**Kick-off: six-rotor camera and survey drone, 1000 mm class**

Our survey and line-stringing customers need a hexacopter that carries a camera or line dropper and travels in a van. We plan 200 a year. Parts and assembly should cost no more than €2,500 each, without battery and payload.

**Flight**
- 1000 mm between opposite rotor axes.
- Payload 1.9 kg under the belly. Take-off mass with payload at most 9.5 kg.
- 27 N full thrust from each rotor, for climbs and gusts. That thrust on one rotor may lift its motor by 3 mm at most.
- Half an hour of hover without payload on one pack, at an average draw of 600 W.

**Landing**
- Touchdown at 1 m/s with payload, without lasting damage.
- 250 mm free height under the payload mounting, also during that landing.

**Field use**
- Flies in rain: IP43.
- Breaks down by hand, without tools, into pieces that each fit a case of 750 x 750 x 550 mm.
- A damaged arm is swapped on site by hand. An arm for the wrong direction of rotation must not go in.
- Satellite, control and telemetry antennas sit under cover and must still work.

**Must fit**
- The customers' battery packs: 190 x 75 x 65 mm, 1.9 kg, 22.2 V, 16 Ah.
- Payload: four M3 on a 90 mm square, and a five-pole M12 connector with pack voltage and a signal.
- Stock motors with four M3 on a 25 mm circle. Stock propellers with a 4 mm bore and two M3 screws 12 mm apart.

Processes and suppliers are open.

**Design reasoning**

## What the brief means in newtons

At 9.5 kg the weight is 93 N, so each rotor hovers at 15.5 N. Full thrust is 6 x 27 = 162 N, or 1.7 times that weight. The worst steady load on the structure is 27 N upward at a radius of 500 mm.

A touchdown at 1 m/s loads the legs, battery and payload. If the gear sags about 9 mm at rest (an estimate to be tested), the peak is 1 + √(1 + 1² / (9.81 x 0.009)) = 4.5 g.

## Choices that set the layout

| Question | Chosen | Alternative | Why it loses |
|---|---|---|---|
| Propeller | 400 mm | 300 mm | Ideal hover power goes with 1/diameter: 600 W becomes 800 W, and the pack lasts 23 min |
| Load path | Aluminium frame in a nylon shell | Carbon shell that carries the arms | Lighter, but lay-up of a hollow body with six stubs costs hours of hand work, and carbon shades the antennas |
| | | Nylon shell alone | An estimated 15 mm of lift at a motor, against 3 allowed |
| Arm joint | Plug and threaded collar | Folding hinge | A damaged arm can't be swapped by hand, and the leads bend at every fold |
| Leg arches | Tempered steel tube | 6061 tube of the same section | Yields at about 1.3 g |

Neighbouring rotor axes are 500 mm apart, so 400 mm propellers leave 100 mm between tips. The €2,500 aim decides against the carbon shell.

## Three beams inside a shell

The floor plate, of 1.2 mm sheet, and the deck ring, of 1.5 mm, lie 25 mm apart. Six 1.5 mm ribs join them by tabs, which makes three crossed beams. A 28 x 1 tube welded to each rib runs out into the arm socket, so the arms don't hang on the skin.

Where the innermost tab slot narrows a spoke of the floor plate, 62.5 mm from the centre, the force is 27 x 437.5 / 25 = 473 N. On (16 - 1.7) x 1.2 = 17.2 mm² that is 28 MPa. The deck ring itself bends, most when two opposite rotors pull alone: 473 x 68 / π = 10.2 N m on 1.5 x 22² / 6 = 121 mm³, or 85 MPa. The spoke roots, rounded to 8 mm, raise that an estimated 1.4 times, to about 120 MPa, against 160 at which the sheet yields. Sheet of 1.2 mm would reach about 150, and sharp roots, at an estimated three times, would yield at 17 N of thrust. The inner tab slots lie where the ring bends most. Their ends, 5.5 mm from the middle of its width, see half of the 85 MPa, raised an estimated 3.5 times: about 150 MPa, if neither the spoke nor the glued tab helps. Bending across the sheet, which the shell shares, is left out.

The deck ring's opening is 114 mm, so the 96 mm power board lifts out through it. The deck is 226 mm across and passes a 240 mm hatch. The battery lies on the deck with its middle 12.5 mm above the plane of the arms.

## Arms that come off by hand

Each arm is a 33 x 0.7 aluminium tube. Thrust bends its root by 27 x 250 = 6.8 N m, which is 12 MPa on 562 mm³. Over that length it bends 0.2 mm, so a thicker wall would only add mass.

A spigot enters its socket by 35 mm, and an M42 x 1.5 collar draws the flange home. Hand torque of 4 N m gives about 4 / (0.2 x 0.042) = 480 N. Keeping the whole flange shut takes twice the moment over its 19 mm radius: about 410 N in hover at 9.5 kg and 720 N at full thrust. Above hover the long fit therefore takes a share.

A 3 mm pin in a 3.05 mm keyway sets the roll. A 2 mm pin lies 120° to one side or the other, by direction of rotation, so an arm enters only the three sockets of its own hand. The three-pole connector mates in the same stroke.

## Rotors

| | Needed | Available |
|---|---|---|
| Torque in hover, 9.5 kg | about 0.29 N m | 0.45 N m steady |
| Torque at 27 N | about 0.51 N m | 0.70 N m for seconds |
| Speed at 27 N | 6,300 rpm | 340 x 22.2 = 7,550 rpm unloaded |

The propeller figures are estimates to be tested. A direct drive needs no reducer. The shaft runs in two 6 x 13 x 5 bearings, and the lower one passes the thrust to a shoulder in the motor base. The base is screwed to an aluminium mount that is bonded into the arm, so the pod is only a fairing.

## Legs that give

Each of four legs carries 23.3 N at rest. With 268 mm from skid to saddle, the arch sees 6.2 N m. Its 12 x 7 x 0.5 tube has about 32 mm³, so 190 MPa, and about 860 MPa at 4.5 g. That calls for hardened 42CrMo4. Its usual yield of 900 MPa leaves under a tenth on an estimated sag, so a harder temper has to be fixed before release. The saddles are screwed to the floor plate through spacers, metal to metal, so their screws don't clamp the nylon.

## Materials and processes at 200 a year

| Pieces | Material | Process | What it asks of the shape |
|---|---|---|---|
| Body, pods | PA6, 2 mm | Rotational moulding, then milling | Even wall, wide radii, seats milled afterwards |
| Lid | Polycarbonate, 1.2 mm | Thermoforming | Shallow dome, 3° draft |
| Floor plate, deck ring, ribs, pod covers | 5052-H32 | Laser cutting | Flat pieces; those of the frame join by tabs and slots |
| Deck, wall plates, belly plate, lid ring | Phenolic laminate | Routing | Rounded inner corners |
| Arms, root tubes | 6061-T6 tube | Sawing | Constant section |
| Sockets, spigots, collars, motor mounts, bases, bells | 6061-T6 | Turning, then milling | Round forms with few cross features |
| Arches | 42CrMo4 tube | Bending soft, then hardening | One plane of bends |
| Skids | 7075-T6 tube | Sawing | Straight |
| Skid clamps, saddles | 6061-T6 | Milling | Open slots |
| Propellers | PA6-GF30 | Injection moulding | Edges about 1 mm thick |

The body is hollow with six stubs, so an injection mould's core couldn't come out. Rotational moulding needs no core.

Motors' wound parts, bearings, speed controllers, connectors, flight controller, radios and hinge are bought.

## Leads and rain

All leads run inside. The main leads go from the pack through an anti-spark plug to the power board, and the positive one passes through a current sensor. Six fused branches pass through the root tubes and couplings to controllers in the pods. The leads loop over each controller, so it drops out on its cover. The pods' air inlets let rain in, so the windings are sealed in epoxy, and silicone seals the controllers' plugs and their leads; it is cut away and renewed when a controller is changed.

The lid closes on foam 4 mm thick in a 2.4 mm gap, a squeeze of 40 %. Polycarbonate and nylon let the radio signals through.

## Building and servicing it

1. Weld the root tubes to the ribs. Bond frame, sockets and wall plates into the body in a star jig.
2. Fit the power board and branches, then the deck with avionics and pack, then the lid.
3. Screw on arches and belly plate, and clamp the skids.
4. Build each motor and arm on the bench, sealing the controllers' plugs before the pod covers go on, plug in the arms, and fit the propellers last.

For service, the lid opens with one knob. With pack and flight controller unplugged, eight screws release the deck, which lifts off over the battery socket.

## Check against the brief

| Target | Verdict |
|---|---|
| 1000 mm between rotors | Met: 2 x 500 mm |
| Payload 1.9 kg | To be tested; thrust covers it |
| Take-off mass 9.5 kg | To be weighed: 5.6 kg estimated ready to fly, 6.4 kg on a cautious tally, so 7.5 to 8.3 kg |
| 27 N per rotor | To be tested on a low pack: 6,300 rpm takes 18.5 V, before the drops in pack, leads and windings, which have to be worked out |
| Lift at the motor, 3 mm | To be tested; estimated 1.5 mm, or 2.0 with moist nylon |
| 30 min at 600 W | Missed at 6.4 kg: 0.41 h, as ideal power goes with mass^1.5. At 5.6 kg it is 22.2 x 16 x 0.85 / 600 = 0.50 h, with no margin and still to be tested. What it weighs above 5.6 kg must come off, and where has to be worked out |
| Landing at 1 m/s | To be tested, with arches of the harder temper |
| 250 mm under the payload | To be tested with the sag: 319 mm unloaded, about 278 mm at 4.5 g |
| IP43 | Body to be tested; missed at the pods, whose air inlets admit a 1 mm wire, as do the windows of the bells and the gaps round them. The windings and the controllers' plugs are therefore sealed in themselves, like the potted controllers; rain and cooling have to be tested with it. The buyer has yet to say whether that will do; if not, inlets, windows and gaps must be closed to under 1 mm |
| Case 750 x 750 x 550 | Met: body with gear 650 x 650 x 486; an arm with its propeller turned along it is 490 long |
| Arm swap, wrong hand refused | Met by the pins; hand torque to be tested |
| Antennas | To be tested |
| Pack, payload, motor and propeller fits | Met: 194 mm between the stops, less two pads squeezed to 2 mm, is 190; payload nuts on a 90 mm square, M12 socket with 22.2 V and a signal; motor screws on 2 x 12.5 mm; propeller pilot 3.95 mm, screws 2 x 6 mm apart |
| €2,500 | Not costed, so parts and assembly hours have to be added up before release; served by moulded nylon, flat sheet and sawn tube |

Weak spots I accept for now, the deck ring and the propellers only after their tests:
- The deck ring may still yield below 27 N, as the ends of its tab slots come near yield and its sum leaves out bending across the sheet, so the first frame gets a proof load. If it fails, each 0.1 mm more adds about 3.5 g.
- The directions of rotation don't alternate round the ring. Torque cancels, but yaw couples with roll, and two rotors do most of the correcting.
- Propellers of both hands fit every motor, so they need a check before flight. A wrong one can tip the drone over at take-off, so the flight controller has to be set to stop all motors if it tilts before lift-off; the angle has to be found on a tether.
- On hard ground the drone stands on its four clamps, which will wear.

To the buyer: the deck ring's proof load holds up any run with propellers, even on the tether; the motor cut-off, until its angle is found, holds up the first free flight. The arches' temper, the pods with their tests of rain and cooling, and any excess mass hold up delivery. The model that follows doesn't have the saving in mass, the arches' temper or the motor cut-off yet.

design.py (build123d, millimetres) builds the pieces and their assembly, and ends with product, the parts list, where each made piece names the folder of its shop programs. Its other words: bodies: what moves as one, the first standing still; joins: how the copies of a body hold; joints: a tree, each at 0 in the pose drawn; cables: drawn only; order: each copy with the way it comes from, and how far; show: about six seconds of the product at work; slings: cloth or cord fast to two bodies; carries: the load of its use; yearly: how many are made in a year; spec: the ratings, loads, sizes and flows of such a product; drives: what moves each axis; tools: tool points with their payload; balances: it walks, flies, swims or balances. Part 1 of 3:

FILE: design.py
"""Six-rotor drone of 1000 mm wheelbase with a moulded shell and plug-in arms. The nose is at -y."""
import math
from bisect import bisect
from functools import cache

from build123d import *


def sin(angle):
    return math.sin(math.radians(angle))


def cos(angle):
    return math.cos(math.radians(angle))


# ---- Layout. Heights of everything but the landing gear count from the plane of the arms.
ARMS = 6
ROTOR_R = 500
ARM_Z = 382
AZIMUTHS = [360 / ARMS * k for k in range(ARMS)]
HANDS = [1, 1, -1, -1, 1, -1]  # 1 turns anticlockwise seen from above; three of each hand cancel their torque
BLADE_ANGLES = [88, 162, 18, 92, 151, 29]
SIDES = (1, -1)
GLUE = 0.1  # bond line
LEAD = 0.5  # lead-in chamfer
M2_CLEAR, M25_CLEAR, M3_CLEAR = 2.2, 2.7, 3.4
M3_SINK = 6.8  # ISO 10642
PRESS_NUT_D, BROACH_HOLE = 4.2, 4.1  # the shank of clinch nuts and posts; the hole of a broaching nut in laminate

# ---- Body
WALL = 2
BODY_R = 160
BELLY_Z, SHOULDER_Z, RIM_Z = -50, 60, 68
FLOOR_Z = BELLY_Z + WALL
UPPER_ARC, LOWER_ARC, BILGE_ARC = 90, 55, 20
RIM_R, RIM_EDGE = 136.8, 3
HATCH_R = 120
STUB_D, STUB_END, STUB_BLEND = 48, 234, 15
VENT_AT, VENT_D, VENT_BORE = (-50, -29), 12, 8  # the barometer's static port, sheltered by the belly plate

# ---- Couplings, as distances from the centre
JOINT_R = 247
THREAD_D, THREAD_PITCH = 42, 1.5  # M42 x 1.5
THREAD_START = 239
LOCK_START, LOCK_RING_BORE, LOCK_BORE = 236.7, 39.5, 42.2  # an O-ring in the thread's relief keeps the collar from shaking loose
SOCKET_START, SOCKET_CONE, SOCKET_WEB, SOCKET_FLOOR = 194, 205, 208, 209.5  # the root tube stops on a web that holds the receptacle
SOCKET_D, SOCKET_WAIST, LOCK_GROOVE_D = 44.8, 38.5, 39.6
SOCKET_LANDS = (212, 218, 228)  # the socket is relieved between its two bonding lands
SOCKET_FLANGE = 1.5
SOCKET_BORE, PILOT_PLAY = 36, 0.05  # H8/f7
SLEEVE_D, SLEEVE_BORE, WEB_HOLE = 31, 28.3, 14
SOCKET_SCREW_R, SOCKET_SCREW_ANGLES = 215, (30, 150, 210, 330)
PILOT_START = 212
FLANGE_D, FLANGE_T = 40, 2.5
ARM_ROOT = JOINT_R + FLANGE_T
ARM_D, ARM_WALL = 33, 0.7
TAIL_D, TAIL_END = ARM_D - 2 * (ARM_WALL + GLUE), 273
SPIGOT_BORES = [(33, 235), (31, 246), (29, 263), (26, TAIL_END)]  # diameter, and where it ends
ARM_SCREW_R, ARM_SCREW_ANGLES = 267, (90, 270)
SEAL_R, SEAL_BORE, SEAL_CORD = 238.5, 33.5, 1.5
SEAL_GROOVE_W = 2.1
# Two pins in the socket run in keyways of the spigot, 20 before it is home and 13 before the contacts meet.
# The thin pin lies left or right by the rotor's hand, so an arm enters only a socket of its own hand
KEY_R, KEY_TIP, KEY_L, KEY_PLAY, KEY_PRESS = 231, 16.3, 6, 0.05, 0.02
KEY_D, CODE_D, CODE_ANGLE = 3, 2, 120
CODE_PLAY = 0.5  # the key alone sets the arm's roll; the coding pin runs free, in a way too narrow for the key
KEYS = [(KEY_D, 0), (CODE_D, CODE_ANGLE)]
COLLAR_START, COLLAR_END = 236, 253
COLLAR_D, COLLAR_NOSE_D, COLLAR_BORE = 50, 42, 33.6
COLLAR_CONE, COLLAR_BAND = 2.5, 3.5
COLLAR_RELIEF_D, COLLAR_RELIEF_W = 42.4, 3.5
FLUTES, FLUTE_D, FLUTE_DEPTH = 18, 6, 1.2
CARRIER_SEAT, CARRIER_T, CARRIER_TAB_R, CARRIER_NOTCH_D = 34, 1.5, 17.6, 5  # a tab clocks the carrier to the keyways
PLUG_D, PLUG_FLAT, PLUG_SHROUD = 16, 7.2, 1.3  # MT60 connector; its nose has the flat too
PLUG_FACE, PLUG_BODY, PLUG_GRIP = 210, 9, 8
PIN_D, CUP_D, CUP_L = 3.5, 4.2, 4
PINS = [(3.3, -1.9), (-3.3, -1.9), (0, 3.8)]  # plus, minus, signal

# ---- Pods and motor mounts, from the rotor's axis
NECK_X = -52  # the pod butts flush on the arm; the seam is filled and painted
POD_R, POD_ARC, POD_EDGE, POD_BLEND = 39.5, 68, 6, 8
POD_TOP, POD_BOTTOM = 29, -34
MOUTH_D = 62
POD_OPENING = 52
MOUNT_START, MOUNT_WEB, MOUNT_SHELF, MOUNT_END = -67, -33, -31, 25
MOUNT_D, MOUNT_BORE, MOUNT_CHANNEL, MOUNT_CORNER, MOUNT_KEEL = 30, 28.4, 26.5, 4.5, -6
MOUNT_Z, MOUNT_T, MOUNT_HOLE, MOUNT_VENT_D = 3, 3, 12.5, 8
WIRE_HOLE, WIRE_Z = 14, -5
BUNG_T, BUNG_SQUEEZE, BUNG_HOLE = 3, 0.5, 3
BUNG_HOLES = [(4, WIRE_Z), (-4, WIRE_Z), (0, WIRE_Z + 2)]
BUNG_D = MOUNT_BORE + 2 * BUNG_SQUEEZE
POSTS, POST_L, POST_AF = [(20, -9), (-20, 9)], 35, 5.5
COVER_D, COVER_T, COVER_RIM, COVER_BAR, COVER_LUG_D = 51, 1.2, 2, 24, 8  # the speed controller's heat sink, with the pod's air inlets and drains
ESC, ESC_SCREW_Y, ESC_THREAD_L = (22, 44, 9), 16, 6
ESC_SEAT = MOUNT_Z - POST_L
ESC_PLUG, ESC_PLUG_NOSE, CONTACT_PITCH = (8, 12, 5.5), 5, 3.5  # MR30 connector

# ---- Motors: 5008 outrunners
MOTOR_Z = MOUNT_Z + MOUNT_T
MOTOR_BOLT_R, BOLTS, BOLT_ANGLE = 12.5, 4, 45  # four M3 on a 25 circle
BASE_D, BASE_T, BASE_HUB_D, BASE_TOP = 46, 4.5, 20, 25
COOLING_R, COOLING_W, COOLING_ARC = 17.5, 7, 40
SHAFT_D, BEARING_D, BEARING_W, BEARING_RACE = 6, 13, 5, 8.2  # 686 bearings
BEARING_ZS = (MOTOR_Z, BASE_TOP - BEARING_W)  # the lower one lies flush, so the clip goes on sideways clear of the base
BASE_BORE, BEARING_PRESS = 11.5, 0.01  # N7
BEARING_SEAT = BEARING_D - BEARING_PRESS
STATOR_D, STATOR_BORE, STATOR_Z, STATOR_H = 50, 17, 15, 8
TEETH, TOOTH_W, YOKE_D, SHOE_T, SLOT_W = 24, 2, 27, 1.4, 1.4
COIL_RS, COIL_WS, COIL_END = (14, 23), (3.4, 5.4), 2.5
BELL_D, RING_BORE, RING_Z, RING_TOP = 56, 54, 14, 26
POLES, MAGNET_W, AIR_GAP = 28, 4.6, 0.3
PROP_Z = 33
BELL_BOSS_D, BELL_CROWN_Z, BELL_BROW, BELL_EDGE_Z = 20, 31, (24, 30), 27.5
BELL_UNDER_Z, BELL_SKIRT_BORE, BELL_SKIRT_Z = 27.5, 51, 24
SPOKES, SPOKE_W, WINDOW_RS, WINDOW_CORNER = 9, 2.4, (11.5, 23), 2.2
SHAFT_HEAD_D, SHAFT_HEAD_T, SHAFT_PRESS = 7.4, 1, 0.02  # the head takes the thrust
SHIM_T, CLIP_GROOVE_D, CLIP_T, CLIP_D = 0.3, 5, 0.7, 11  # DIN 6799 5; the shim is picked to take up the end play
CLIP_Z = BEARING_ZS[0] - SHIM_T - CLIP_T
SHAFT_END = CLIP_Z - 1.5

# ---- Propellers: 400 across; 4 bore and two M3 at 12, as on stock motors.
# Each is balanced to 1 g mm by sanding under its heavy blade, and each bell with putty; neither is drawn
HUB_L, HUB_W, HUB_T = 22, 20, 4.4
PROP_BORE, PROP_SCREW_X = 4, 6
LIMITER_D, LIMITER_HOLE, LIMITER_FLANGE = 4.5, 4.45, (7, 0.5)  # steel sleeves take the screws' clamp through the hub
# radius, leading edge y and z, trailing edge y and z, thickness, land at the edges, camber
BLADE = [(HUB_L / 2, HUB_W / 2, 0, -HUB_W / 2, 0, HUB_T, HUB_T, 0),
         (22, 11, 3, -10.5, -0.5, 4.2, 2.2, 0.2),
         (35, 13, 8.5, -14, -1.5, 4, 1.2, 0.8),
         (50, 14, 11, -19, -2.3, 3.8, 1, 1.1),
         (70, 15, 10.5, -22, -2.4, 3.5, 1, 1.1),
         (100, 14.5, 8, -21, -1.8, 3, 0.9, 1),
         (140, 12.5, 5, -14.5, -0.8, 2.3, 0.9, 0.7),
         (175, 10.5, 3.5, -9, 0.5, 1.7, 0.9, 0.5),
         (194, 9, 3.6, -6, 1.9, 1.3, 0.9, 0.3),
         (200, 6.5, 3.6, -3.5, 2.6, 1.1, 0.9, 0.2)]
BLADE_SECTIONS = 28

# ---- Lid, hinge and knob
LID_R, LID_TOP, LID_SKIRT, LID_EDGE, LID_DRAFT = 136, 104, 5.5, 3, 3
LID_WALL = 1.2
GASKET_RS, GASKET_T, GASKET_SQUEEZE = (121, 123), 4, 1.6  # soft foam, 25 kPa when squeezed by 40%: 20 N at the knob
LID_GAP = GASKET_T - GASKET_SQUEEZE
LID_Z = RIM_Z + LID_GAP
LID_RING_RS, LID_RING_T = (101, 134.5), 2  # wide, so the lid stays down on the gasket between hinge and knob
HINGE_W, LEAF_T, KNUCKLE_D, KNUCKLE_W, HINGE_PLAY = 22, 0.8, 4, 7, 0.1
HINGE_PIN_D = KNUCKLE_D - 2 * LEAF_T
HINGE_SEAT_Y = -136.3
HINGE_Y, HINGE_Z = HINGE_SEAT_Y - KNUCKLE_D / 2, LID_Z + LEAF_T - KNUCKLE_D / 2
HINGE_SCREW_X, HINGE_SCREW_Z, LEAF_SCREW_Y, LEAF_MARGIN = 6.5, 63, -114.5, 3
LEAF_RECESS_W, LEAF_RECESS_Y = HINGE_W + 1, -110
LID_OPEN = 105  # a cord stops the lid just past upright, well clear of the propellers
STAY_D, STAY_HOLE, STAY_KNOT, STAY_LUG_D = 1.5, 2, 3.5, 7
STAY_R, STAY_ANGLES = 117, (206, 214)  # its eyes in the lid ring and in the rim
STAY_EYES = [(STAY_R * cos(angle), STAY_R * sin(angle)) for angle in STAY_ANGLES]
NOTCH, NOTCH_Y, NOTCH_H = (10, 16), -138.5, 1
KNOB_Y, KNOB_D, KNOB_Z, KNOB_H = 128.5, 9, 81.5, 4
KNOB_NECK_D, KNOB_THREAD_L, KNOB_HOLE = 5.5, 3.5, 9.4
KNOB_CLIP, KNOB_LIFT = (2.3, 6, 0.6), 3.7  # DIN 6799 2.3 keeps the knob in the lid, and lets it rise out of its thread
WELL_D, WELL_WALL, WELL_L = 9, 1, 8.5  # leads the rain round the knob to the outside of the gasket
INSERT_D, INSERT_FLANGE_D, INSERT_L = 7.6, 9.6, 8.5  # blind; the lid is clamped on its top, which sets the gasket's squeeze
INSERT_RECESS, INSERT_DEPTH = (6.4, 4.6), 9.5

# Floor plate, ribs and deck ring make three crossed beams; a tube welded to each rib carries the socket, so the arms don't hang on the skin.
FRAME_T, THIN_SHEET, CORNER = 1.2, 1.5, 1.5
TAB_L, TAB_H, TAB_SLOT, TAB_RS = 8, FRAME_T - GLUE, (11, THIN_SHEET + 2 * GLUE), (68, 108)
DECK_POST = 25
FLOOR_TOP, RIB_TOP = FLOOR_Z + FRAME_T, FLOOR_Z + DECK_POST
FLOOR_HUB_RS, DECK_RING_RS, SPOKE_L, SPOKE_WIDE, SPOKE_ROOT, PAD_D, CROSSBAR = (20, 38), (57, 79), 116, 16, 8, 13, (92, 18)
RIB_START, RIB_HEAD, RIB_HEEL, RIB_BILGE = 59, (124, 152), (132, -42), (150, -21)
RIB_WINDOWS, RIB_WINDOW_D = (74, 96), 13
ROOT_D, ROOT_WALL, ROOT_SLOT, WELD_LAND = 28, 1, THIN_SHEET + GLUE, 2.5
STRUT_R, STRUT_W, STRUT_HEAD, STRUT_WINDOW, STRUT_PITCH = 121, 36, (50, 12), (26, 29), 35
STRUT_BED = 1  # a bed of adhesive under the rim takes up the scatter of the moulding and its swelling
DECK_Z, DECK_D = RIB_TOP + THIN_SHEET, 226  # the deck ring bends in its plane, so it is thicker than the floor plate
DECK_TOP = DECK_Z + THIN_SHEET
STOP_X, STOP, STOP_WALL, STOP_SCREW = 97, (15, 30), 1.5, (105, 8)  # an angle at each end of the battery
STOP_PAD = (3, 30, 12)  # foam, squeezed to 2 by the battery
DECK_SLOT, DECK_SLOT_PITCH = (60, 11), 19
DECK_VENT, DECK_VENT_PITCH, DECK_VENT_R = (30, 6), 13, 72

# ---- Electrics
BOARD_D, BOARD_T, BOARD_BOLTS, BOARD_POST, BOARD_HOLE = 96, 1.6, 45, 8, 3.2  # four M3 on a 45 square
BOARD_Z = FLOOR_Z + BOARD_POST
BOARD_TOP = BOARD_Z + BOARD_T
MAIN_WIRE, POWER_WIRE, PHASE_WIRE, SIGNAL_WIRE, LOOM = 5, 3, 2, 1.6, 2.5
MAIN_Z = BOARD_Z - MAIN_WIRE / 2
OUTLET_R, OUTLET_Y, OUTLET_HOLE = 41, 4.5, 3
INLET_Y, INLET_X, INLET_HOLE = 30, 5.5, 4.4
SUPPLY_AT, SENSE_AT = (4, -36), (4, -23)  # the sockets of flight controller and current sensor
BRANCH_AT, BRANCH, BRANCH_NOSE = (92, 20), (12, 10.2, 5.2), 6  # XT30 pairs between the ribs, open from above once the deck is off
BRANCH_SIDES = [1, -1, 1, -1, -1, 1]
PAYLOAD_OUTLET, PAYLOAD_AT, PAYLOAD_D, PAYLOAD_L, PAYLOAD_FLANGE = (10, 8), (24, 104), 12, 12, (16, 2)  # M12 socket
SENSOR_Y, SENSOR, SENSOR_HOLE = 56, (15, 8, 20), 7
BATTERY = (190, 75, 65)
STRAP_X, STRAP_W, STRAP_T, STRAP_SLOT = 29, 20, 1.2, (24, 3)
STRAP_Y = BATTERY[1] / 2 + STRAP_T / 2
ISOLATOR_Y, ISOLATOR, ISOLATOR_FLANGE, ISOLATOR_BOLTS = 88, (22, 11, 18), (40, 14, 2), 32  # XT90 panel socket
ISOLATOR_POST, ISOLATOR_GRIP, ISOLATOR_CUP = 22, 0.06, (6, 2)  # on posts, so the deck lifts off over it
ISOLATOR_Z = FLOOR_Z + ISOLATOR_POST
ISOLATOR_SCREWS = [(i * ISOLATOR_BOLTS / 2, ISOLATOR_Y) for i in SIDES]
PILOT_Y, AUTOPILOT, DAMPER, DAMPER_PITCH = -72, (82, 50, 16), (12, 6), (62, 32)
PORT, PORT_PITCH = (11, 4.5, 8), (17, 20)
MAST_AT, MAST_D, MAST_WALL, MAST_L, GNSS = (66, -65), 25, 1.5, 70, (50, 14)
RADIO_AT, RECEIVER, RADIO = (46, 68), (40, 24, 12), (44, 26, 11)
RADIO_WHIP, RECEIVER_WHIP, WHIP_AT = (5, 82), (3, 75), (14, 6)  # they reach above the battery, under the lid
SWITCH_AT, SWITCH_D, SWITCH_L, SWITCH_HEAD, SWITCH_BUTTON = (-24, 104), 8, 12, (11, 3), (7, 5)
GROMMET_AT, GROMMET_BORE, GROMMET_HOLE, GROMMET_FLANGE = (0, -47), 10, 13, (17, 2)

LEG_Y, SKID_X = 78, 318
SKID_D, SKID_WALL, SKID_L = 10, 1, 650
CLAMP_D, CLAMP_W, CLAMP_H, CLAMP_SLIT, CLAMP_PLAY = 14, 11, 35, 3, 0.05
CLAMP_SCREWS = (8.5, 18, 29)
ARCH_PLAY = 0.3  # in saddle and fork, so the clamp shuts on the skid before it shuts on the leg
SKID_Z = CLAMP_D / 2
RING_D, RING_W = 13, 6
SKID_PLUG_D, SKID_PLUG_L, SKID_PLUG_DEEP = 8.5, 8, 1
ARCH_W, ARCH_T, ARCH_WALL, ARCH_EDGE = 12, 7, 0.5, 3
SPACER_D, SPACER_L = 6, 2.5  # through the skin: the saddles are clamped on the floor plate, metal to metal
SADDLE_TOP, SADDLE_BACK = FLOOR_Z - SPACER_L, 2  # keeps the flexing arch off the belly
ARCH_Z = ARM_Z + SADDLE_TOP - SADDLE_BACK - ARCH_T / 2
LEG_START, LEG_LEAN, LEG_R, KNEE_R, KNEE_ANGLE = 12, 6, 360, 60, 28
LEG_ANGLE = 90 - LEG_LEAN - KNEE_ANGLE
LEG_STRAIGHT = (ARCH_Z - SKID_Z - LEG_R * (cos(KNEE_ANGLE) - sin(LEG_LEAN)) - KNEE_R * (1 - cos(KNEE_ANGLE))) / cos(LEG_LEAN) - LEG_START
ARCH_FLAT = SKID_X - (LEG_START + LEG_STRAIGHT) * sin(LEG_LEAN) - LEG_R * (cos(LEG_LEAN) - sin(KNEE_ANGLE)) - KNEE_R * sin(KNEE_ANGLE)
SADDLE_X, SADDLE, SADDLE_SCREW_Y, SADDLE_CORNER = 45, (10, 26, 9.5), 9.5, 3  # each lies under a rib
SADDLE_Z = SADDLE_TOP - SADDLE[2]
SADDLE_SCREWS = [(i * SADDLE_X, j * LEG_Y + k * SADDLE_SCREW_Y) for i in SIDES for j in SIDES for k in SIDES]
FLOOR_NUTS = [(x, y) for x, y in SADDLE_SCREWS if abs(y) < LEG_Y]
GEAR_POSTS = [(x, y) for x, y in SADDLE_SCREWS if abs(y) > LEG_Y]  # these take a saddle screw from below and a deck screw from above
STOP_POSTS = [(i * STOP_SCREW[0], j * STOP_SCREW[1]) for i in SIDES for j in SIDES]
DECK_SCREWS = GEAR_POSTS + STOP_POSTS
BELLY_PLATE, BELLY_PLATE_CORNER, PAYLOAD_BOLTS = (128, 188), 10, 90
BELLY_PLATE_Z = SADDLE_Z - THIN_SHEET

UP = (Align.CENTER, Align.CENTER, Align.MIN)
DOWN = (Align.CENTER, Align.CENTER, Align.MAX)


def outline(points, plane=Plane.XZ):
    """The half section of a round piece."""
    with BuildSketch(plane) as sketch:
        with BuildLine():
            Polyline(*points, close=True)
        make_face()
    return sketch.sketch


def radial(azimuth, radius):
    """A plane across an arm."""
    return Plane((radius * cos(azimuth), radius * sin(azimuth), 0), (-sin(azimuth), cos(azimuth), 0), (cos(azimuth), sin(azimuth), 0))


def on_tube(x, angle, radius):
    """A place on a tube along X, facing out, at an angle from the top."""
    return Rot(angle, 0, 0) * Pos(x, 0, radius)


def corners(size):
    return [(i * size / 2, j * size / 2) for i in SIDES for j in SIDES]


def circle_of(radius, count=BOLTS, start=BOLT_ANGLE):
    return [(radius * cos(start + 360 * k / count), radius * sin(start + 360 * k / count)) for k in range(count)]


# ================================================================ shell
@cache
def hull(inset, stub_end):
    """The closed body with its six stubs, inset from the outer skin."""
    shoulder = BODY_R - UPPER_ARC + math.sqrt((UPPER_ARC - inset) ** 2 - (SHOULDER_Z - inset / 2) ** 2)
    bilge = BODY_R - LOWER_ARC + math.sqrt((LOWER_ARC - inset) ** 2 - (BELLY_Z + inset) ** 2)
    floor, neck, top = BELLY_Z + inset, SHOULDER_Z - inset / 2, RIM_Z - inset
    with BuildSketch() as half:
        with BuildLine():
            Line((0, floor), (bilge, floor))
            RadiusArc((bilge, floor), (BODY_R - inset, 0), -(LOWER_ARC - inset))
            RadiusArc((BODY_R - inset, 0), (shoulder, neck), -(UPPER_ARC - inset))
            Polyline((shoulder, neck), (RIM_R - inset, top), (0, top), (0, floor))
        make_face()
        fillet(half.vertices().sort_by_distance((bilge, floor))[0], BILGE_ARC - inset)
        fillet(half.vertices().sort_by_distance((RIM_R - inset, top))[0], RIM_EDGE - inset)
    with BuildPart() as closed:
        revolve(half.sketch.rotate(Axis.X, 90).rotate(Axis.Z, 90), Axis.Z)
        with BuildSketch(*[radial(azimuth, HATCH_R) for azimuth in AZIMUTHS]):
            Circle(STUB_D / 2 - inset)
        extrude(amount=stub_end - HATCH_R)
        fillet(closed.edges().filter_by(GeomType.BSPLINE), STUB_BLEND + inset)
        with Locations((0, HINGE_SEAT_Y + inset, neck + GLUE)):  # flat seat for the hinge
            Box(2 * HINGE_W, HINGE_W, HINGE_W, align=(Align.CENTER, Align.MAX, Align.MIN), mode=Mode.SUBTRACT)
    return closed.part


def opening_with_lug(radius, eye):
    """A round opening into which the lug of the lid's stay stands."""
    with BuildSketch() as opening:
        Circle(radius)
        with Locations(eye):
            Circle(STAY_LUG_D / 2, mode=Mode.SUBTRACT)
        fillet([v for v in opening.vertices() if STAY_LUG_D / 2 - GLUE < math.dist((v.X, v.Y), eye) < STAY_LUG_D and math.hypot(v.X, v.Y) > radius - GLUE / 10], STAY_LUG_D / 2)
    return opening.sketch


def make_body():
    with BuildPart() as body:
        add(hull(0, STUB_END))
        add(hull(WALL, STUB_END + WALL), mode=Mode.SUBTRACT)
        with BuildSketch(Plane.XY.offset(RIM_Z)):
            add(opening_with_lug(HATCH_R, STAY_EYES[1]))
            with Locations(STAY_EYES[1]):
                Circle(STAY_HOLE / 2)
            with Locations((0, KNOB_Y)):
                Circle(INSERT_D / 2 + GLUE)
        extrude(amount=-2 * WALL, mode=Mode.SUBTRACT)
        with BuildSketch(*[radial(azimuth, SOCKET_FLOOR) for azimuth in AZIMUTHS]):
            Circle(SOCKET_D / 2 + GLUE)
        extrude(amount=STUB_END - SOCKET_FLOOR, mode=Mode.SUBTRACT)
        with Locations(*[Rot(0, 0, a) * on_tube(SOCKET_SCREW_R, b, STUB_D / 2) for a in AZIMUTHS for b in SOCKET_SCREW_ANGLES]):
            Hole(M25_CLEAR / 2, 2 * WALL)
        with Locations(*[Pos(i * HINGE_SCREW_X, HINGE_SEAT_Y, HINGE_SCREW_Z) * Rot(90, 0, 0) for i in SIDES]):
            Hole(M2_CLEAR / 2, 2 * WALL)
        with BuildSketch(Plane.XY.offset(BELLY_Z)):
            with Locations(*SADDLE_SCREWS):
                Circle(SPACER_D / 2 + GLUE)
            with Locations(PAYLOAD_AT):
                Circle(PAYLOAD_D / 2 + GLUE)
            with Locations(VENT_AT):
                Circle(VENT_D / 2 + GLUE)
            with Locations(SWITCH_AT):
                Circle(SWITCH_D / 2 + GLUE)
        extrude(amount=2 * WALL, mode=Mode.SUBTRACT)
    return body.part


def barrel_r(z, inset):
    return POD_R - POD_ARC + math.sqrt((POD_ARC - inset) ** 2 - z ** 2)


@cache
def pod_form(inset, neck, top):
    """The closed pod with its neck, inset from the outer skin; the rotor's axis is Z."""
    bottom = POD_BOTTOM + inset
    with BuildSketch(Plane.XZ) as half:
        with BuildLine():
            ThreePointArc((barrel_r(bottom, inset), bottom), (POD_R - inset, 0), (barrel_r(top, inset), top))
            Polyline((barrel_r(top, inset), top), (0, top), (0, bottom), (barrel_r(bottom, inset), bottom))
        make_face()
        fillet(half.vertices().sort_by_distance((barrel_r(bottom, inset), bottom))[0], POD_EDGE - inset)
    with BuildPart() as closed:
        revolve(half.sketch, Axis.Z)
        with BuildSketch(Plane.YZ):
            Circle(ARM_D / 2 - inset)
        extrude(amount=neck)
        fillet(closed.edges().filter_by(GeomType.BSPLINE), POD_BLEND + inset)
    return closed.part


def make_pod():
    with BuildPart() as pod:
        add(pod_form(0, NECK_X, POD_TOP))
        add(pod_form(WALL, NECK_X - WALL, POD_TOP + WALL), mode=Mode.SUBTRACT)
        with BuildSketch(Plane.XY.offset(POD_TOP)):
            Circle(MOUTH_D / 2)
        extrude(amount=-2 * WALL, mode=Mode.SUBTRACT)
        with BuildSketch(Plane.XY.offset(POD_BOTTOM)):
            Circle(POD_OPENING / 2)
        extrude(amount=2 * WALL, mode=Mode.SUBTRACT)
        with BuildSketch(Plane.YZ.offset(NECK_X)):
            Circle(MOUNT_D / 2 + GLUE)
        extrude(amount=MOUNT_WEB - NECK_X, mode=Mode.SUBTRACT)
    return pod.part


def make_arm():
    with BuildPart() as arm:
        with BuildSketch(Plane.YZ.offset(ARM_ROOT)):
            Circle(ARM_D / 2)
            Circle(ARM_D / 2 - ARM_WALL, mode=Mode.SUBTRACT)
        extrude(amount=ROTOR_R + NECK_X - ARM_ROOT)
        with Locations(*[on_tube(ARM_SCREW_R, angle, ARM_D / 2) for angle in ARM_SCREW_ANGLES]):
            Hole(M25_CLEAR / 2, 2 * WALL)
    return arm.part


def dome(inset, bottom):
    """The lid as a solid, inset from its outer skin."""
    lean = sin(LID_DRAFT) / cos(LID_DRAFT)
    brow_r, brow_z = LID_R - LID_SKIRT * lean, LID_Z + LID_SKIRT
    crown = (brow_r ** 2 + (LID_TOP - brow_z) ** 2) / (2 * (LID_TOP - brow_z))
    foot = LID_R - inset + (LID_Z - bottom) * lean
    with BuildSketch(Plane.XZ) as half:
        with Locations((0, LID_TOP - crown)):
            Circle(crown - inset)
        Polygon((0, bottom), (foot, bottom), (foot - 2 * (LID_TOP - bottom) * lean, 2 * LID_TOP - bottom), (0, 2 * LID_TOP - bottom), align=None, mode=Mode.INTERSECT)
        fillet(half.vertices().sort_by_distance((brow_r - inset, brow_z - inset))[0], LID_EDGE - inset)
    with BuildPart() as closed:
        revolve(half.sketch, Axis.Z)
    return closed.part


def make_lid():
    with BuildPart() as lid:
        add(dome(0, LID_Z))
        add(dome(LID_WALL, LID_Z - LID_SKIRT), mode=Mode.SUBTRACT)
        with Locations((0, KNOB_Y, LID_Z)):
            Cylinder(KNOB_HOLE / 2, LID_TOP - LID_Z, align=UP, mode=Mode.SUBTRACT)
        with BuildSketch(Plane.XY.offset(LID_Z)):  # notch for the hinge leaf
            with Locations((0, NOTCH_Y)):
                SlotCenterToCenter(*NOTCH)
        extrude(amount=NOTCH_H, both=True, mode=Mode.SUBTRACT)
    return lid.part


def make_lid_ring():
    with BuildPart() as ring:
        with BuildSketch():
            Circle(LID_RING_RS[1])
            Circle(LID_RING_RS[0], mode=Mode.SUBTRACT)
            with Locations(STAY_EYES[0]):
                Circle(STAY_HOLE / 2, mode=Mode.SUBTRACT)
            with Locations(*[(i * HINGE_SCREW_X, LEAF_SCREW_Y) for i in SIDES]):
                Circle(M2_CLEAR / 2, mode=Mode.SUBTRACT)
            with Locations((0, KNOB_Y)):
                Circle(M3_CLEAR / 2, mode=Mode.SUBTRACT)
        extrude(amount=LID_RING_T)
        with BuildSketch():  # the hinge leaf lies flush, so the gasket seals across it
            with Locations((0, LEAF_RECESS_Y)):
                RectangleRounded(LEAF_RECESS_W, 2 * HINGE_W, CORNER, align=(Align.CENTER, Align.MAX))
        extrude(amount=LEAF_T, mode=Mode.SUBTRACT)
    return ring.part


def make_gasket():
    with BuildPart() as gasket:
        with BuildSketch():
            Circle(GASKET_RS[1])
            Circle(GASKET_RS[0], mode=Mode.SUBTRACT)
        extrude(amount=GASKET_T)
    return gasket.part


KNOB_SEAT = LID_Z + LID_RING_T
KNOB_GROOVE = (LID_Z - KNOB_LIFT - KNOB_CLIP[2] - 0.05, LID_Z - KNOB_LIFT)
KNOB_TIP = KNOB_GROOVE[0] - KNOB_THREAD_L
KNOB_PROFILE = [(0, KNOB_TIP), (1.5 - 0.4, KNOB_TIP), (1.5, KNOB_TIP + 0.4), (1.5, KNOB_GROOVE[0]), (KNOB_CLIP[0] / 2, KNOB_GROOVE[0]), (KNOB_CLIP[0] / 2, KNOB_GROOVE[1]),
                (1.5, KNOB_GROOVE[1]), (1.5, KNOB_SEAT), (KNOB_NECK_D / 2, KNOB_SEAT), (KNOB_NECK_D / 2, KNOB_Z),
                (KNOB_D / 2 - LEAD, KNOB_Z), (KNOB_D / 2, KNOB_Z + LEAD), (KNOB_D / 2, KNOB_Z + KNOB_H - 1), (KNOB_D / 2 - 1, KNOB_Z + KNOB_H), (0, KNOB_Z + KNOB_H)]


def make_knob():
    with BuildPart() as knob:
        revolve(outline(KNOB_PROFILE), Axis.Z)
    return knob.part


def tube(d, wall, length):
    with BuildPart() as part:
        with BuildSketch():
            Circle(d / 2)
            Circle(d / 2 - wall, mode=Mode.SUBTRACT)
        extrude(amount=length)
    return part.part


def make_knob_well():
    return tube(WELL_D, WELL_WALL, WELL_L)


# ================================================================ couplings
SOCKET_OUTSIDE = [(SOCKET_START, SLEEVE_D / 2), (SOCKET_CONE, SLEEVE_D / 2), (SOCKET_WEB, SOCKET_WAIST / 2),
                  (SOCKET_LANDS[0], SOCKET_WAIST / 2), (SOCKET_LANDS[0], SOCKET_D / 2 - LEAD), (SOCKET_LANDS[0] + LEAD, SOCKET_D / 2),
                  (SOCKET_LANDS[1], SOCKET_D / 2), (SOCKET_LANDS[1], SOCKET_WAIST / 2), (SOCKET_LANDS[2], SOCKET_WAIST / 2), (SOCKET_LANDS[2], SOCKET_D / 2),
                  (STUB_END, SOCKET_D / 2), (STUB_END, STUB_D / 2), (STUB_END + SOCKET_FLANGE, STUB_D / 2), (STUB_END + SOCKET_FLANGE, THREAD_D / 2),
                  (LOCK_START, THREAD_D / 2), (LOCK_START, LOCK_GROOVE_D / 2), (THREAD_START, LOCK_GROOVE_D / 2), (THREAD_START, THREAD_D / 2), (JOINT_R - 1, THREAD_D / 2), (JOINT_R, THREAD_D / 2 - 1)]
SOCKET_INSIDE = [(JOINT_R, SOCKET_BORE / 2 + LEAD), (JOINT_R - 3 * LEAD, SOCKET_BORE / 2), (SOCKET_FLOOR, SOCKET_BORE / 2), (SOCKET_FLOOR, WEB_HOLE / 2),
                 (SOCKET_WEB, WEB_HOLE / 2), (SOCKET_WEB, SLEEVE_BORE / 2), (SOCKET_START + LEAD, SLEEVE_BORE / 2), (SOCKET_START, SLEEVE_BORE / 2 + LEAD)]


def mirrored(shape):
    """The piece for a clockwise rotor."""
    with BuildPart() as other:
        add(shape)
        mirror(about=Plane.XZ, mode=Mode.REPLACE)
    return other.part


def make_socket_ccw():
    with BuildPart() as socket:
        revolve(outline(SOCKET_OUTSIDE + SOCKET_INSIDE, Plane.XY), Axis.X)
        with BuildSketch(Plane.YZ.offset(SOCKET_WEB)):
            add(plug_section(GLUE))
        extrude(amount=SOCKET_FLOOR - SOCKET_WEB, mode=Mode.SUBTRACT)
        with Locations(*[on_tube(SOCKET_SCREW_R, angle, SOCKET_D / 2) for angle in SOCKET_SCREW_ANGLES]):
            Hole(2.5 / 2, 6)
        for d, angle in KEYS:
            with Locations(on_tube(KEY_R, angle, SOCKET_D / 2)):
                Hole((d - KEY_PRESS) / 2, KEY_L)
    return socket.part


def make_socket_cw():
    return mirrored(make_socket_ccw())


PILOT_D = SOCKET_BORE - PILOT_PLAY
SPIGOT_OUTSIDE = [(PILOT_START, PILOT_D / 2 - LEAD), (PILOT_START + 2 * LEAD, PILOT_D / 2), (SEAL_R - SEAL_GROOVE_W / 2, PILOT_D / 2), (SEAL_R - SEAL_GROOVE_W / 2, SEAL_BORE / 2),
                  (SEAL_R + SEAL_GROOVE_W / 2, SEAL_BORE / 2), (SEAL_R + SEAL_GROOVE_W / 2, PILOT_D / 2), (JOINT_R, PILOT_D / 2), (JOINT_R, FLANGE_D / 2),
                  (ARM_ROOT, FLANGE_D / 2), (ARM_ROOT, TAIL_D / 2), (TAIL_END - 2 * LEAD, TAIL_D / 2), (TAIL_END, TAIL_D / 2 - LEAD)]
SPIGOT_INSIDE = [(PILOT_START, CARRIER_SEAT / 2), (PILOT_START + CARRIER_T, CARRIER_SEAT / 2)]
for bore, end in SPIGOT_BORES:
    SPIGOT_INSIDE += [(SPIGOT_INSIDE[-1][0], bore / 2), (end, bore / 2)]


# width, angle from the top, centre of the round end; the last takes the tab of the contact carrier
KEYWAYS = [(KEY_D + KEY_PLAY, 0, KEY_R + LEAD), (CODE_D + CODE_PLAY, CODE_ANGLE, KEY_R + LEAD), (KEY_D + KEY_PLAY, 180, PILOT_START + CARRIER_T)]


def make_spigot_ccw():
    with BuildPart() as spigot:
        revolve(outline(SPIGOT_OUTSIDE + SPIGOT_INSIDE[::-1], Plane.XY), Axis.X)
        with Locations(*[on_tube(ARM_SCREW_R, angle, TAIL_D / 2) for angle in ARM_SCREW_ANGLES]):
            Hole(2.5 / 2, 6)
        for width, angle, end in KEYWAYS:
            with BuildSketch(Plane(on_tube(PILOT_START, angle, PILOT_D / 2))):
                SlotCenterToCenter(2 * (end - PILOT_START), width)
            extrude(amount=-KEY_L, mode=Mode.SUBTRACT)
    return spigot.part


def make_spigot_cw():
    return mirrored(make_spigot_ccw())


COLLAR_OUTSIDE = [(COLLAR_START, COLLAR_D / 2 - LEAD), (COLLAR_START + LEAD, COLLAR_D / 2), (COLLAR_END - COLLAR_CONE, COLLAR_D / 2), (COLLAR_END, COLLAR_NOSE_D / 2)]
COLLAR_INSIDE = [(COLLAR_END, COLLAR_BORE / 2), (ARM_ROOT, COLLAR_BORE / 2), (ARM_ROOT, COLLAR_RELIEF_D / 2), (ARM_ROOT - COLLAR_RELIEF_W, COLLAR_RELIEF_D / 2),
                 (ARM_ROOT - COLLAR_RELIEF_W, THREAD_D / 2), (THREAD_START + GLUE, THREAD_D / 2), (THREAD_START, LOCK_BORE / 2), (COLLAR_START + LEAD, LOCK_BORE / 2), (COLLAR_START, LOCK_BORE / 2 + LEAD)]
FLUTE_R = COLLAR_D / 2 - FLUTE_DEPTH + FLUTE_D / 2


def make_collar():
    with BuildPart() as collar:
        revolve(outline(COLLAR_OUTSIDE + COLLAR_INSIDE, Plane.XY), Axis.X)
        with BuildSketch(Plane.YZ.offset(COLLAR_START + COLLAR_BAND)):
            with PolarLocations(FLUTE_R, FLUTES):
                Circle(FLUTE_D / 2)
        extrude(amount=COLLAR_END - COLLAR_START, mode=Mode.SUBTRACT)
    return collar.part


def plug_section(play=0.0):
    with BuildSketch() as section:
        Circle(PLUG_D / 2 + play)
        with Locations((0, -PLUG_FLAT - play)):
            Rectangle(PLUG_D, PLUG_D, align=(Align.CENTER, Align.MAX), mode=Mode.SUBTRACT)
    return section.sketch


def make_contact_carrier():
    with BuildPart() as carrier:
        with BuildSketch():
            Circle(CARRIER_SEAT / 2 - GLUE / 2)
            add(plug_section(GLUE), mode=Mode.SUBTRACT)
            with Locations(*[(CARRIER_TAB_R * sin(angle), CARRIER_TAB_R * cos(angle)) for angle in (0, CODE_ANGLE, -CODE_ANGLE)]):  # the pins pass here
                Circle(CARRIER_NOTCH_D / 2, mode=Mode.SUBTRACT)
            with Locations((0, -CARRIER_TAB_R)):
                RectangleRounded(KEY_D + CARRIER_NOTCH_D, CARRIER_NOTCH_D, CORNER - 3 * GLUE, mode=Mode.SUBTRACT)
                Rectangle(KEY_D, CARRIER_NOTCH_D, align=(Align.CENTER, Align.MIN))
        extrude(amount=CARRIER_T)
    return carrier.part


def make_arm_plug():
    with BuildPart() as plug:
        extrude(plug_section(), PLUG_GRIP + PLUG_BODY)
        extrude(plug_section(GLUE - PLUG_SHROUD), PLUG_GRIP, mode=Mode.SUBTRACT)
        with Locations(*[(x, y, 1) for x, y in PINS]):
            Cylinder(PIN_D / 2, PLUG_GRIP, align=UP)
        with Locations(*[(x, y, PLUG_GRIP + PLUG_BODY) for x, y in PINS]):
            Cylinder(CUP_D / 2, CUP_L, align=UP)
    return plug.part


def make_arm_receptacle():
    with BuildPart() as receptacle:
        extrude(plug_section(), -PLUG_BODY)
        extrude(plug_section(-PLUG_SHROUD), PLUG_GRIP - LEAD)
        with Locations(*PINS):
            Cylinder(PIN_D / 2, PLUG_GRIP, align=UP, mode=Mode.SUBTRACT)
        with Locations(*[(x, y, -PLUG_BODY) for x, y in PINS]):
            Cylinder(CUP_D / 2, CUP_L, align=DOWN)
    return receptacle.part


def make_arm_bung():
    with BuildPart() as bung:
        with BuildSketch():
            Circle(BUNG_D / 2)
            with Locations(*BUNG_HOLES):
                Circle(BUNG_HOLE / 2, mode=Mode.SUBTRACT)
        extrude(amount=BUNG_T)
    return bung.part


# ================================================================ motors and propellers
def cooling_slots():
    with BuildSketch() as slots:
        for k in range(BOLTS):
            SlotArc(Edge.make_circle(COOLING_R, start_angle=360 / BOLTS * k - COOLING_ARC / 2, end_angle=360 / BOLTS * k + COOLING_ARC / 2), COOLING_W)
    return slots.sketch


MOUNT_OUTSIDE = [(MOUNT_START, TAIL_D / 2 - LEAD), (MOUNT_START + 2 * LEAD, TAIL_D / 2), (NECK_X, TAIL_D / 2), (NECK_X, MOUNT_D / 2), (MOUNT_END - LEAD, MOUNT_D / 2), (MOUNT_END, MOUNT_D / 2 - LEAD)]
MOUNT_INSIDE = [(MOUNT_END, 0), (MOUNT_WEB, 0), (MOUNT_WEB, MOUNT_BORE / 2), (MOUNT_START + LEAD, MOUNT_BORE / 2), (MOUNT_START, MOUNT_BORE / 2 + LEAD)]
MOUNT_VENTS = [(i * COOLING_R, 0) for i in SIDES]


def make_motor_mount():
    """A plug in the end of the arm that runs on as a channel under the motor. It passes through the neck of the pod."""
    with BuildPart() as mount:
        revolve(outline(MOUNT_OUTSIDE + MOUNT_INSIDE, Plane.XY), Axis.X)
        with Locations((MOUNT_SHELF, 0, MOTOR_Z), (MOUNT_SHELF, 0, MOUNT_KEEL - MOUNT_D)):
            Box(2 * MOUNT_D, 2 * MOUNT_D, MOUNT_D, align=(Align.MIN, Align.CENTER, Align.MIN), mode=Mode.SUBTRACT)
        with BuildSketch(Plane.XY.offset(MOUNT_Z)):
            with Locations((MOUNT_SHELF, 0)):
                RectangleRounded(3 * MOUNT_D, MOUNT_CHANNEL, MOUNT_CORNER, align=(Align.MIN, Align.CENTER))
        extrude(amount=-MOUNT_D, mode=Mode.SUBTRACT)
        with Locations(Pos(MOUNT_WEB, 0, WIRE_Z) * Rot(0, -90, 0)):
            Hole(WIRE_HOLE / 2, MOUNT_SHELF - MOUNT_WEB)
        with BuildSketch(Plane.XY.offset(MOUNT_Z)):
            Circle(MOUNT_HOLE / 2)
            with Locations(*MOUNT_VENTS):
                Circle(MOUNT_VENT_D / 2)
        extrude(amount=MOUNT_T, mode=Mode.SUBTRACT)
        with Locations(*[Pos(x, y, MOTOR_Z) for x, y in POSTS], *[Pos(x, y, MOUNT_Z) * Rot(180, 0, 0) for x, y in circle_of(MOTOR_BOLT_R)]):
            CounterSinkHole(M3_CLEAR / 2, M3_SINK / 2, MOUNT_T, counter_sink_angle=90)
    return mount.part


ESC_SCREWS = [(0, j * ESC_SCREW_Y) for j in SIDES]


def make_pod_cover():
    with BuildPart() as cover:
        with BuildSketch():
            Circle(COVER_D / 2)
            Circle(COVER_D / 2 - COVER_RIM, mode=Mode.SUBTRACT)
            Rectangle(COVER_BAR, COVER_D)
            with Locations(*POSTS):
                Circle(COVER_LUG_D / 2)
            Circle(COVER_D / 2, mode=Mode.INTERSECT)
            with Locations(*POSTS, *ESC_SCREWS):
                Circle(M3_CLEAR / 2, mode=Mode.SUBTRACT)
        extrude(amount=COVER_T)
    return cover.part


STATOR_SEAT_D = STATOR_BORE - 0.04
BASE_OUTSIDE = [(BASE_D / 2, MOTOR_Z), (BASE_D / 2, MOTOR_Z + BASE_T), (BASE_HUB_D / 2, MOTOR_Z + BASE_T), (BASE_HUB_D / 2, STATOR_Z),
                (STATOR_SEAT_D / 2, STATOR_Z), (STATOR_SEAT_D / 2, BASE_TOP - LEAD), (STATOR_SEAT_D / 2 - LEAD, BASE_TOP)]
BASE_INSIDE = [(BEARING_SEAT / 2 + 0.3, BASE_TOP), (BEARING_SEAT / 2, BASE_TOP - 0.3), (BEARING_SEAT / 2, BEARING_ZS[1]), (BASE_BORE / 2, BEARING_ZS[1]),
               (BASE_BORE / 2, BEARING_ZS[0] + BEARING_W), (BEARING_SEAT / 2, BEARING_ZS[0] + BEARING_W), (BEARING_SEAT / 2, MOTOR_Z + LEAD), (BEARING_SEAT / 2 + LEAD, MOTOR_Z)]


def make_motor_base():
    with BuildPart() as base:
        revolve(outline(BASE_OUTSIDE + BASE_INSIDE), Axis.Z)
        with BuildSketch(Plane.XY.offset(MOTOR_Z)):
            add(cooling_slots())
            with Locations(*circle_of(MOTOR_BOLT_R)):
                Circle(3 / 2)
        extrude(amount=BASE_T, mode=Mode.SUBTRACT)
    return base.part


@cache
def make_stator():
    with BuildPart() as stator:
        with BuildSketch(Plane.XY.offset(STATOR_Z)):
            Circle(STATOR_D / 2)
            Circle(STATOR_D / 2 - SHOE_T, mode=Mode.SUBTRACT)
            with PolarLocations(STATOR_D / 2, TEETH, 180 / TEETH):
                Rectangle(4 * SHOE_T, SLOT_W, mode=Mode.SUBTRACT)
            with PolarLocations(YOKE_D / 2 - 1, TEETH):
                Rectangle((STATOR_D - YOKE_D) / 2, TOOTH_W, align=(Align.MIN, Align.CENTER))
            Circle(YOKE_D / 2)
            Circle(STATOR_BORE / 2, mode=Mode.SUBTRACT)
        extrude(amount=STATOR_H)
    return stator.part


def make_winding():
    middle = STATOR_Z + STATOR_H / 2
    with BuildPart() as coil:
        for radius, width in zip(COIL_RS, COIL_WS):
            with BuildSketch(Plane.YZ.offset(radius)):
                with Locations((0, middle)):
                    SlotOverall(STATOR_H + 2 * COIL_END, width, rotation=90)
        loft(ruled=True)
        with Locations((0, 0, middle)):
            Box(STATOR_D, TOOTH_W, STATOR_H, mode=Mode.SUBTRACT)
    with BuildPart() as winding:
        with PolarLocations(0, TEETH):
            add(coil.part)
        with BuildSketch(Plane.XY.offset(STATOR_Z - COIL_END + 1)):  # the links between the coils
            Circle(COIL_RS[0] + 1)
            Circle(COIL_RS[0] - 1, mode=Mode.SUBTRACT)
        extrude(amount=1)
    return winding.part


def make_magnet_ring():
    with BuildPart() as ring:
        with BuildSketch(Plane.XY.offset(RING_Z)):
            Circle(BELL_D / 2)
            Circle(RING_BORE / 2, mode=Mode.SUBTRACT)
        extrude(amount=RING_TOP - RING_Z)
        with BuildSketch(Plane.XY.offset(STATOR_Z)):
            with PolarLocations(STATOR_D / 2 + AIR_GAP, POLES):
                Rectangle((RING_BORE - STATOR_D) / 2, MAGNET_W, align=(Align.MIN, Align.CENTER))
        extrude(amount=STATOR_H + LEAD)
    return ring.part


BELL_SPIGOT_D = RING_BORE - 0.04
BELL_TOP = [(SHAFT_HEAD_D / 2 + GLUE, PROP_Z), (BELL_BOSS_D / 2, PROP_Z), (BELL_BOSS_D / 2, BELL_CROWN_Z), BELL_BROW, (BELL_D / 2, BELL_EDGE_Z), (BELL_D / 2, RING_TOP)]
BELL_UNDERSIDE = [(BELL_SPIGOT_D / 2, RING_TOP), (BELL_SPIGOT_D / 2, BELL_SKIRT_Z + 0.3), (BELL_SPIGOT_D / 2 - 0.3, BELL_SKIRT_Z), (BELL_SKIRT_BORE / 2, BELL_SKIRT_Z),
                  (BELL_SKIRT_BORE / 2, BELL_UNDER_Z), (BEARING_RACE / 2, BELL_UNDER_Z), (BEARING_RACE / 2, BASE_TOP), (SHAFT_D / 2, BASE_TOP),
                  (SHAFT_D / 2, PROP_Z - SHAFT_HEAD_T), (SHAFT_HEAD_D / 2 + GLUE, PROP_Z - SHAFT_HEAD_T)]


def bell_window():
    with BuildSketch() as window:
        Circle(WINDOW_RS[1])
        Circle(WINDOW_RS[0], mode=Mode.SUBTRACT)
        apex, half = SPOKE_W / 2 / sin(180 / SPOKES), 180 / SPOKES
        Polygon((apex, 0), (apex + BELL_D * cos(half), -BELL_D * sin(half)), (apex + BELL_D * cos(half), BELL_D * sin(half)), align=None, mode=Mode.INTERSECT)
        fillet(window.vertices(), WINDOW_CORNER)
    return window.sketch

def make_bell():
    with BuildPart() as bell:
        revolve(outline(BELL_TOP + BELL_UNDERSIDE), Axis.Z)
        with BuildSketch(Plane.XY.offset(BELL_UNDER_Z)):
            with PolarLocations(0, SPOKES):
                add(bell_window())
            with Locations(*[(i * PROP_SCREW_X, 0) for i in SIDES]):
                Circle(3 / 2)
        extrude(amount=PROP_Z - BELL_UNDER_Z, mode=Mode.SUBTRACT)
    return bell.part


JOURNAL, SHAFT_SEAT, PROP_PILOT = SHAFT_D / 2, (SHAFT_D + SHAFT_PRESS) / 2, (PROP_BORE - 0.05) / 2
SHAFT_PROFILE = [(0, SHAFT_END), (JOURNAL - 0.3, SHAFT_END), (JOURNAL, SHAFT_END + 0.3), (JOURNAL, CLIP_Z), (CLIP_GROOVE_D / 2, CLIP_Z), (CLIP_GROOVE_D / 2, CLIP_Z + CLIP_T + 0.05),
                 (JOURNAL, CLIP_Z + CLIP_T + 0.05), (JOURNAL, BASE_TOP), (SHAFT_SEAT, BASE_TOP + LEAD), (SHAFT_SEAT, PROP_Z - SHAFT_HEAD_T), (SHAFT_HEAD_D / 2, PROP_Z - SHAFT_HEAD_T),
                 (SHAFT_HEAD_D / 2, PROP_Z - GLUE), (PROP_PILOT, PROP_Z - GLUE), (PROP_PILOT, PROP_Z + HUB_T), (PROP_PILOT - LEAD, PROP_Z + HUB_T + LEAD), (0, PROP_Z + HUB_T + LEAD)]


def make_motor_shaft():
    with BuildPart() as shaft:
        revolve(outline(SHAFT_PROFILE), Axis.Z)
    return shaft.part


def blade_stations():
    """Stations along the blade, on curves through those of BLADE that never overshoot them; closer at root and tip."""
    radii = [row[0] for row in BLADE]
    rates = [[(v - u) / (b[0] - a[0]) for u, v in zip(a, b)] for a, b in zip(BLADE, BLADE[1:])]
    slopes = [[1] + [0] * 7, *([2 * p * q / (p + q) if p * q > 0 else 0 for p, q in zip(a, b)] for a, b in zip(rates, rates[1:])), rates[-1]]
    stations = []
    for i in range(BLADE_SECTIONS + 1):
        share = i / BLADE_SECTIONS
        radius = radii[0] + (radii[-1] - radii[0]) * (share - 0.6 * sin(360 * share) / (2 * math.pi))
        k = min(bisect(radii, radius) - 1, len(rates) - 1)
        span = radii[k + 1] - radii[k]
        t = (radius - radii[k]) / span
        stations.append([(1 + 2 * t) * (1 - t) ** 2 * a + t * (1 - t) ** 2 * span * p + t * t * (3 - 2 * t) * b + t * t * (t - 1) * span * q
                         for a, b, p, q in zip(BLADE[k], BLADE[k + 1], slopes[k], slopes[k + 1])])
    return stations


def blade_line(station, side):
    """The upper (1) or lower (-1) face of a section, from the leading to the trailing edge."""
    radius, lead_y, lead_z, trail_y, trail_z, thick, land, camber = station
    chord, fullness = (0, 0.08, 0.3, 0.55, 0.8, 1), (0, 0.55, 1, 0.82, 0.42, 0)
    points = [(radius, lead_y + (trail_y - lead_y) * s, HUB_T / 2 + lead_z + (trail_z - lead_z) * s + 4 * camber * s * (1 - s) + side * (land + (thick - land) * f) / 2)
              for s, f in zip(chord, fullness)]
    return Edge.make_spline([Vector(p) for p in points], parameters=list(chord))


@cache
def make_propeller_ccw():
    sections = []
    for station in blade_stations():
        upper, lower = blade_line(station, 1), blade_line(station, -1)
        sections.append(Wire([upper, Edge.make_line(upper @ 1, lower @ 1), lower, Edge.make_line(lower @ 0, upper @ 0)]))
    with BuildPart() as propeller:
        Box(HUB_L, HUB_W, HUB_T, align=UP)
        with PolarLocations(0, 2):
            add(Solid.make_loft(sections))
        with BuildSketch():
            Circle(PROP_BORE / 2)
            with Locations(*[(i * PROP_SCREW_X, 0) for i in SIDES]):
                Circle(LIMITER_HOLE / 2)
        extrude(amount=HUB_T, mode=Mode.SUBTRACT)
    return propeller.part


def make_propeller_cw():
    return mirrored(make_propeller_ccw())


# ================================================================ inner frame
def star(hub, pads, crossbar=False):
    """A ring with a spoke for each rib, slotted for its tabs."""
    with BuildSketch() as plan:
        Circle(hub[1])
        with PolarLocations(0, ARMS // 2, 0, 180):
            RectangleRounded(2 * SPOKE_L, SPOKE_WIDE, 2 * CORNER)
        fillet([v for v in plan.vertices() if abs(math.hypot(v.X, v.Y) - hub[1]) < GLUE], SPOKE_ROOT)
        with Locations(*pads):
            Circle(PAD_D / 2)
        if crossbar:
            with Locations((0, ISOLATOR_Y)):
                RectangleRounded(*CROSSBAR, 2 * CORNER)
        Circle(hub[0], mode=Mode.SUBTRACT)
        for radius in TAB_RS:
            with PolarLocations(radius, ARMS):
                SlotOverall(*TAB_SLOT, mode=Mode.SUBTRACT)
    return plan.sketch


FLOOR_HOLES = FLOOR_NUTS + DECK_SCREWS + ISOLATOR_SCREWS + corners(BOARD_BOLTS)


def make_floor_plate():
    with BuildPart() as plate:
        with BuildSketch():
            add(star(FLOOR_HUB_RS, FLOOR_NUTS + DECK_SCREWS, crossbar=True))
            with Locations(*FLOOR_HOLES):
                Circle(PRESS_NUT_D / 2, mode=Mode.SUBTRACT)
        extrude(amount=FRAME_T)
    return plate.part


def make_deck_ring():
    with BuildPart() as ring:
        with BuildSketch():
            add(star(DECK_RING_RS, DECK_SCREWS))
            with Locations(*DECK_SCREWS):
                Circle(M3_CLEAR / 2, mode=Mode.SUBTRACT)
        extrude(amount=THIN_SHEET)
    return ring.part


def make_rib():
    """Drawn flat: x is the distance from the centre, y the height."""
    crown = ROOT_D / 2 + WELD_LAND
    with BuildPart() as rib:
        with BuildSketch():
            Polygon((RIB_START, FLOOR_TOP), (SPOKE_L, FLOOR_TOP), RIB_HEEL, RIB_BILGE, (RIB_HEAD[1], -crown), (RIB_HEAD[1], crown), (RIB_HEAD[0], crown), (RIB_HEAD[0], -crown),
                    (SPOKE_L, RIB_TOP), (RIB_START, RIB_TOP), align=None)
            with Locations(*[(r, z) for r in TAB_RS for z in (FLOOR_TOP, RIB_TOP)]):
                Rectangle(TAB_L, 2 * TAB_H)
            with Locations(*[(r, (FLOOR_TOP + RIB_TOP) / 2) for r in RIB_WINDOWS], (sum(RIB_HEAD) / 2, 0)):
                Circle(RIB_WINDOW_D / 2, mode=Mode.SUBTRACT)
        extrude(amount=THIN_SHEET)
    return rib.part


def make_root_tube():
    with BuildPart() as root:
        with BuildSketch(Plane.YZ.offset(RIB_HEAD[0])):
            Circle(ROOT_D / 2)
            Circle(ROOT_D / 2 - ROOT_WALL, mode=Mode.SUBTRACT)
        extrude(amount=SOCKET_WEB - RIB_HEAD[0])
        with BuildSketch():
            with Locations((RIB_HEAD[0], 0)):
                SlotCenterToCenter(2 * (RIB_HEAD[1] - RIB_HEAD[0]), ROOT_SLOT)
        extrude(amount=ROOT_D, both=True, mode=Mode.SUBTRACT)
    return root.part


def make_battery_stop():
    leg, length = STOP
    with BuildPart() as stop:
        extrude(outline([(0, 0), (leg, 0), (leg, STOP_WALL), (STOP_WALL, STOP_WALL), (STOP_WALL, leg), (0, leg)]), length / 2, both=True)
        with Locations(*[(STOP_SCREW[0] - STOP_X, j * STOP_SCREW[1], STOP_WALL) for j in SIDES]):
            Hole(M3_CLEAR / 2)
    return stop.part


STRUT_H = RIM_Z - WALL - FLOOR_Z - STRUT_BED


def make_wall_plate():
    with BuildPart() as plate:
        with BuildSketch():
            foot, head, neck = STRUT_W / 2, STRUT_HEAD[0] / 2, STRUT_H - STRUT_HEAD[1]
            Polygon((-foot, 0), (foot, 0), (foot, neck), (head, STRUT_H - 4), (head, STRUT_H), (-head, STRUT_H), (-head, STRUT_H - 4), (-foot, neck), align=None)
            with Locations((0, STRUT_H / 2)), GridLocations(0, STRUT_PITCH, 1, 3):
                RectangleRounded(*STRUT_WINDOW, 2 * CORNER, mode=Mode.SUBTRACT)
        extrude(amount=THIN_SHEET)
    return plate.part


def make_deck():
    with BuildPart() as deck:
        with BuildSketch():
            Circle(DECK_D / 2)
            with GridLocations(DECK_SLOT_PITCH, 0, 4, 1):
                SlotOverall(*DECK_SLOT, rotation=90, mode=Mode.SUBTRACT)
            with PolarLocations(DECK_VENT_R, 2), GridLocations(DECK_VENT_PITCH, 0, 3, 1):
                SlotOverall(*DECK_VENT, rotation=90, mode=Mode.SUBTRACT)
            with Locations((0, PILOT_Y)), GridLocations(0, DECK_VENT_PITCH, 1, 3):
                SlotOverall(*DECK_VENT, mode=Mode.SUBTRACT)
            with Locations((0, SENSOR_Y)), GridLocations(0, DECK_VENT_PITCH, 1, 2):
                SlotOverall(*DECK_VENT, mode=Mode.SUBTRACT)
            with GridLocations(2 * STRAP_X, 2 * STRAP_Y, 2, 2):
                SlotOverall(*STRAP_SLOT, mode=Mode.SUBTRACT)
            with Locations(GROMMET_AT):
                Circle(GROMMET_HOLE / 2, mode=Mode.SUBTRACT)
            with Locations((0, ISOLATOR_Y)):
                RectangleRounded(ISOLATOR[0] + 2 * LEAD, ISOLATOR[1] + 2 * LEAD, CORNER, mode=Mode.SUBTRACT)
            with Locations(*DECK_SCREWS):
                Circle(M3_CLEAR / 2, mode=Mode.SUBTRACT)
        extrude(amount=THIN_SHEET)
    return deck.part


def make_antenna_post():
    return tube(MAST_D, MAST_WALL, MAST_L)


def make_power_board():
    with BuildPart() as board:
        with BuildSketch():
            Circle(BOARD_D / 2)
            with Locations(*corners(BOARD_BOLTS)):
                Circle(BOARD_HOLE / 2, mode=Mode.SUBTRACT)
            with Locations(*[(i * INLET_X, INLET_Y) for i in SIDES]):
                Circle(INLET_HOLE / 2, mode=Mode.SUBTRACT)
            with PolarLocations(OUTLET_R, ARMS), GridLocations(0, 2 * OUTLET_Y, 1, 2):
                Circle(OUTLET_HOLE / 2, mode=Mode.SUBTRACT)
        extrude(amount=BOARD_T)
    return board.part
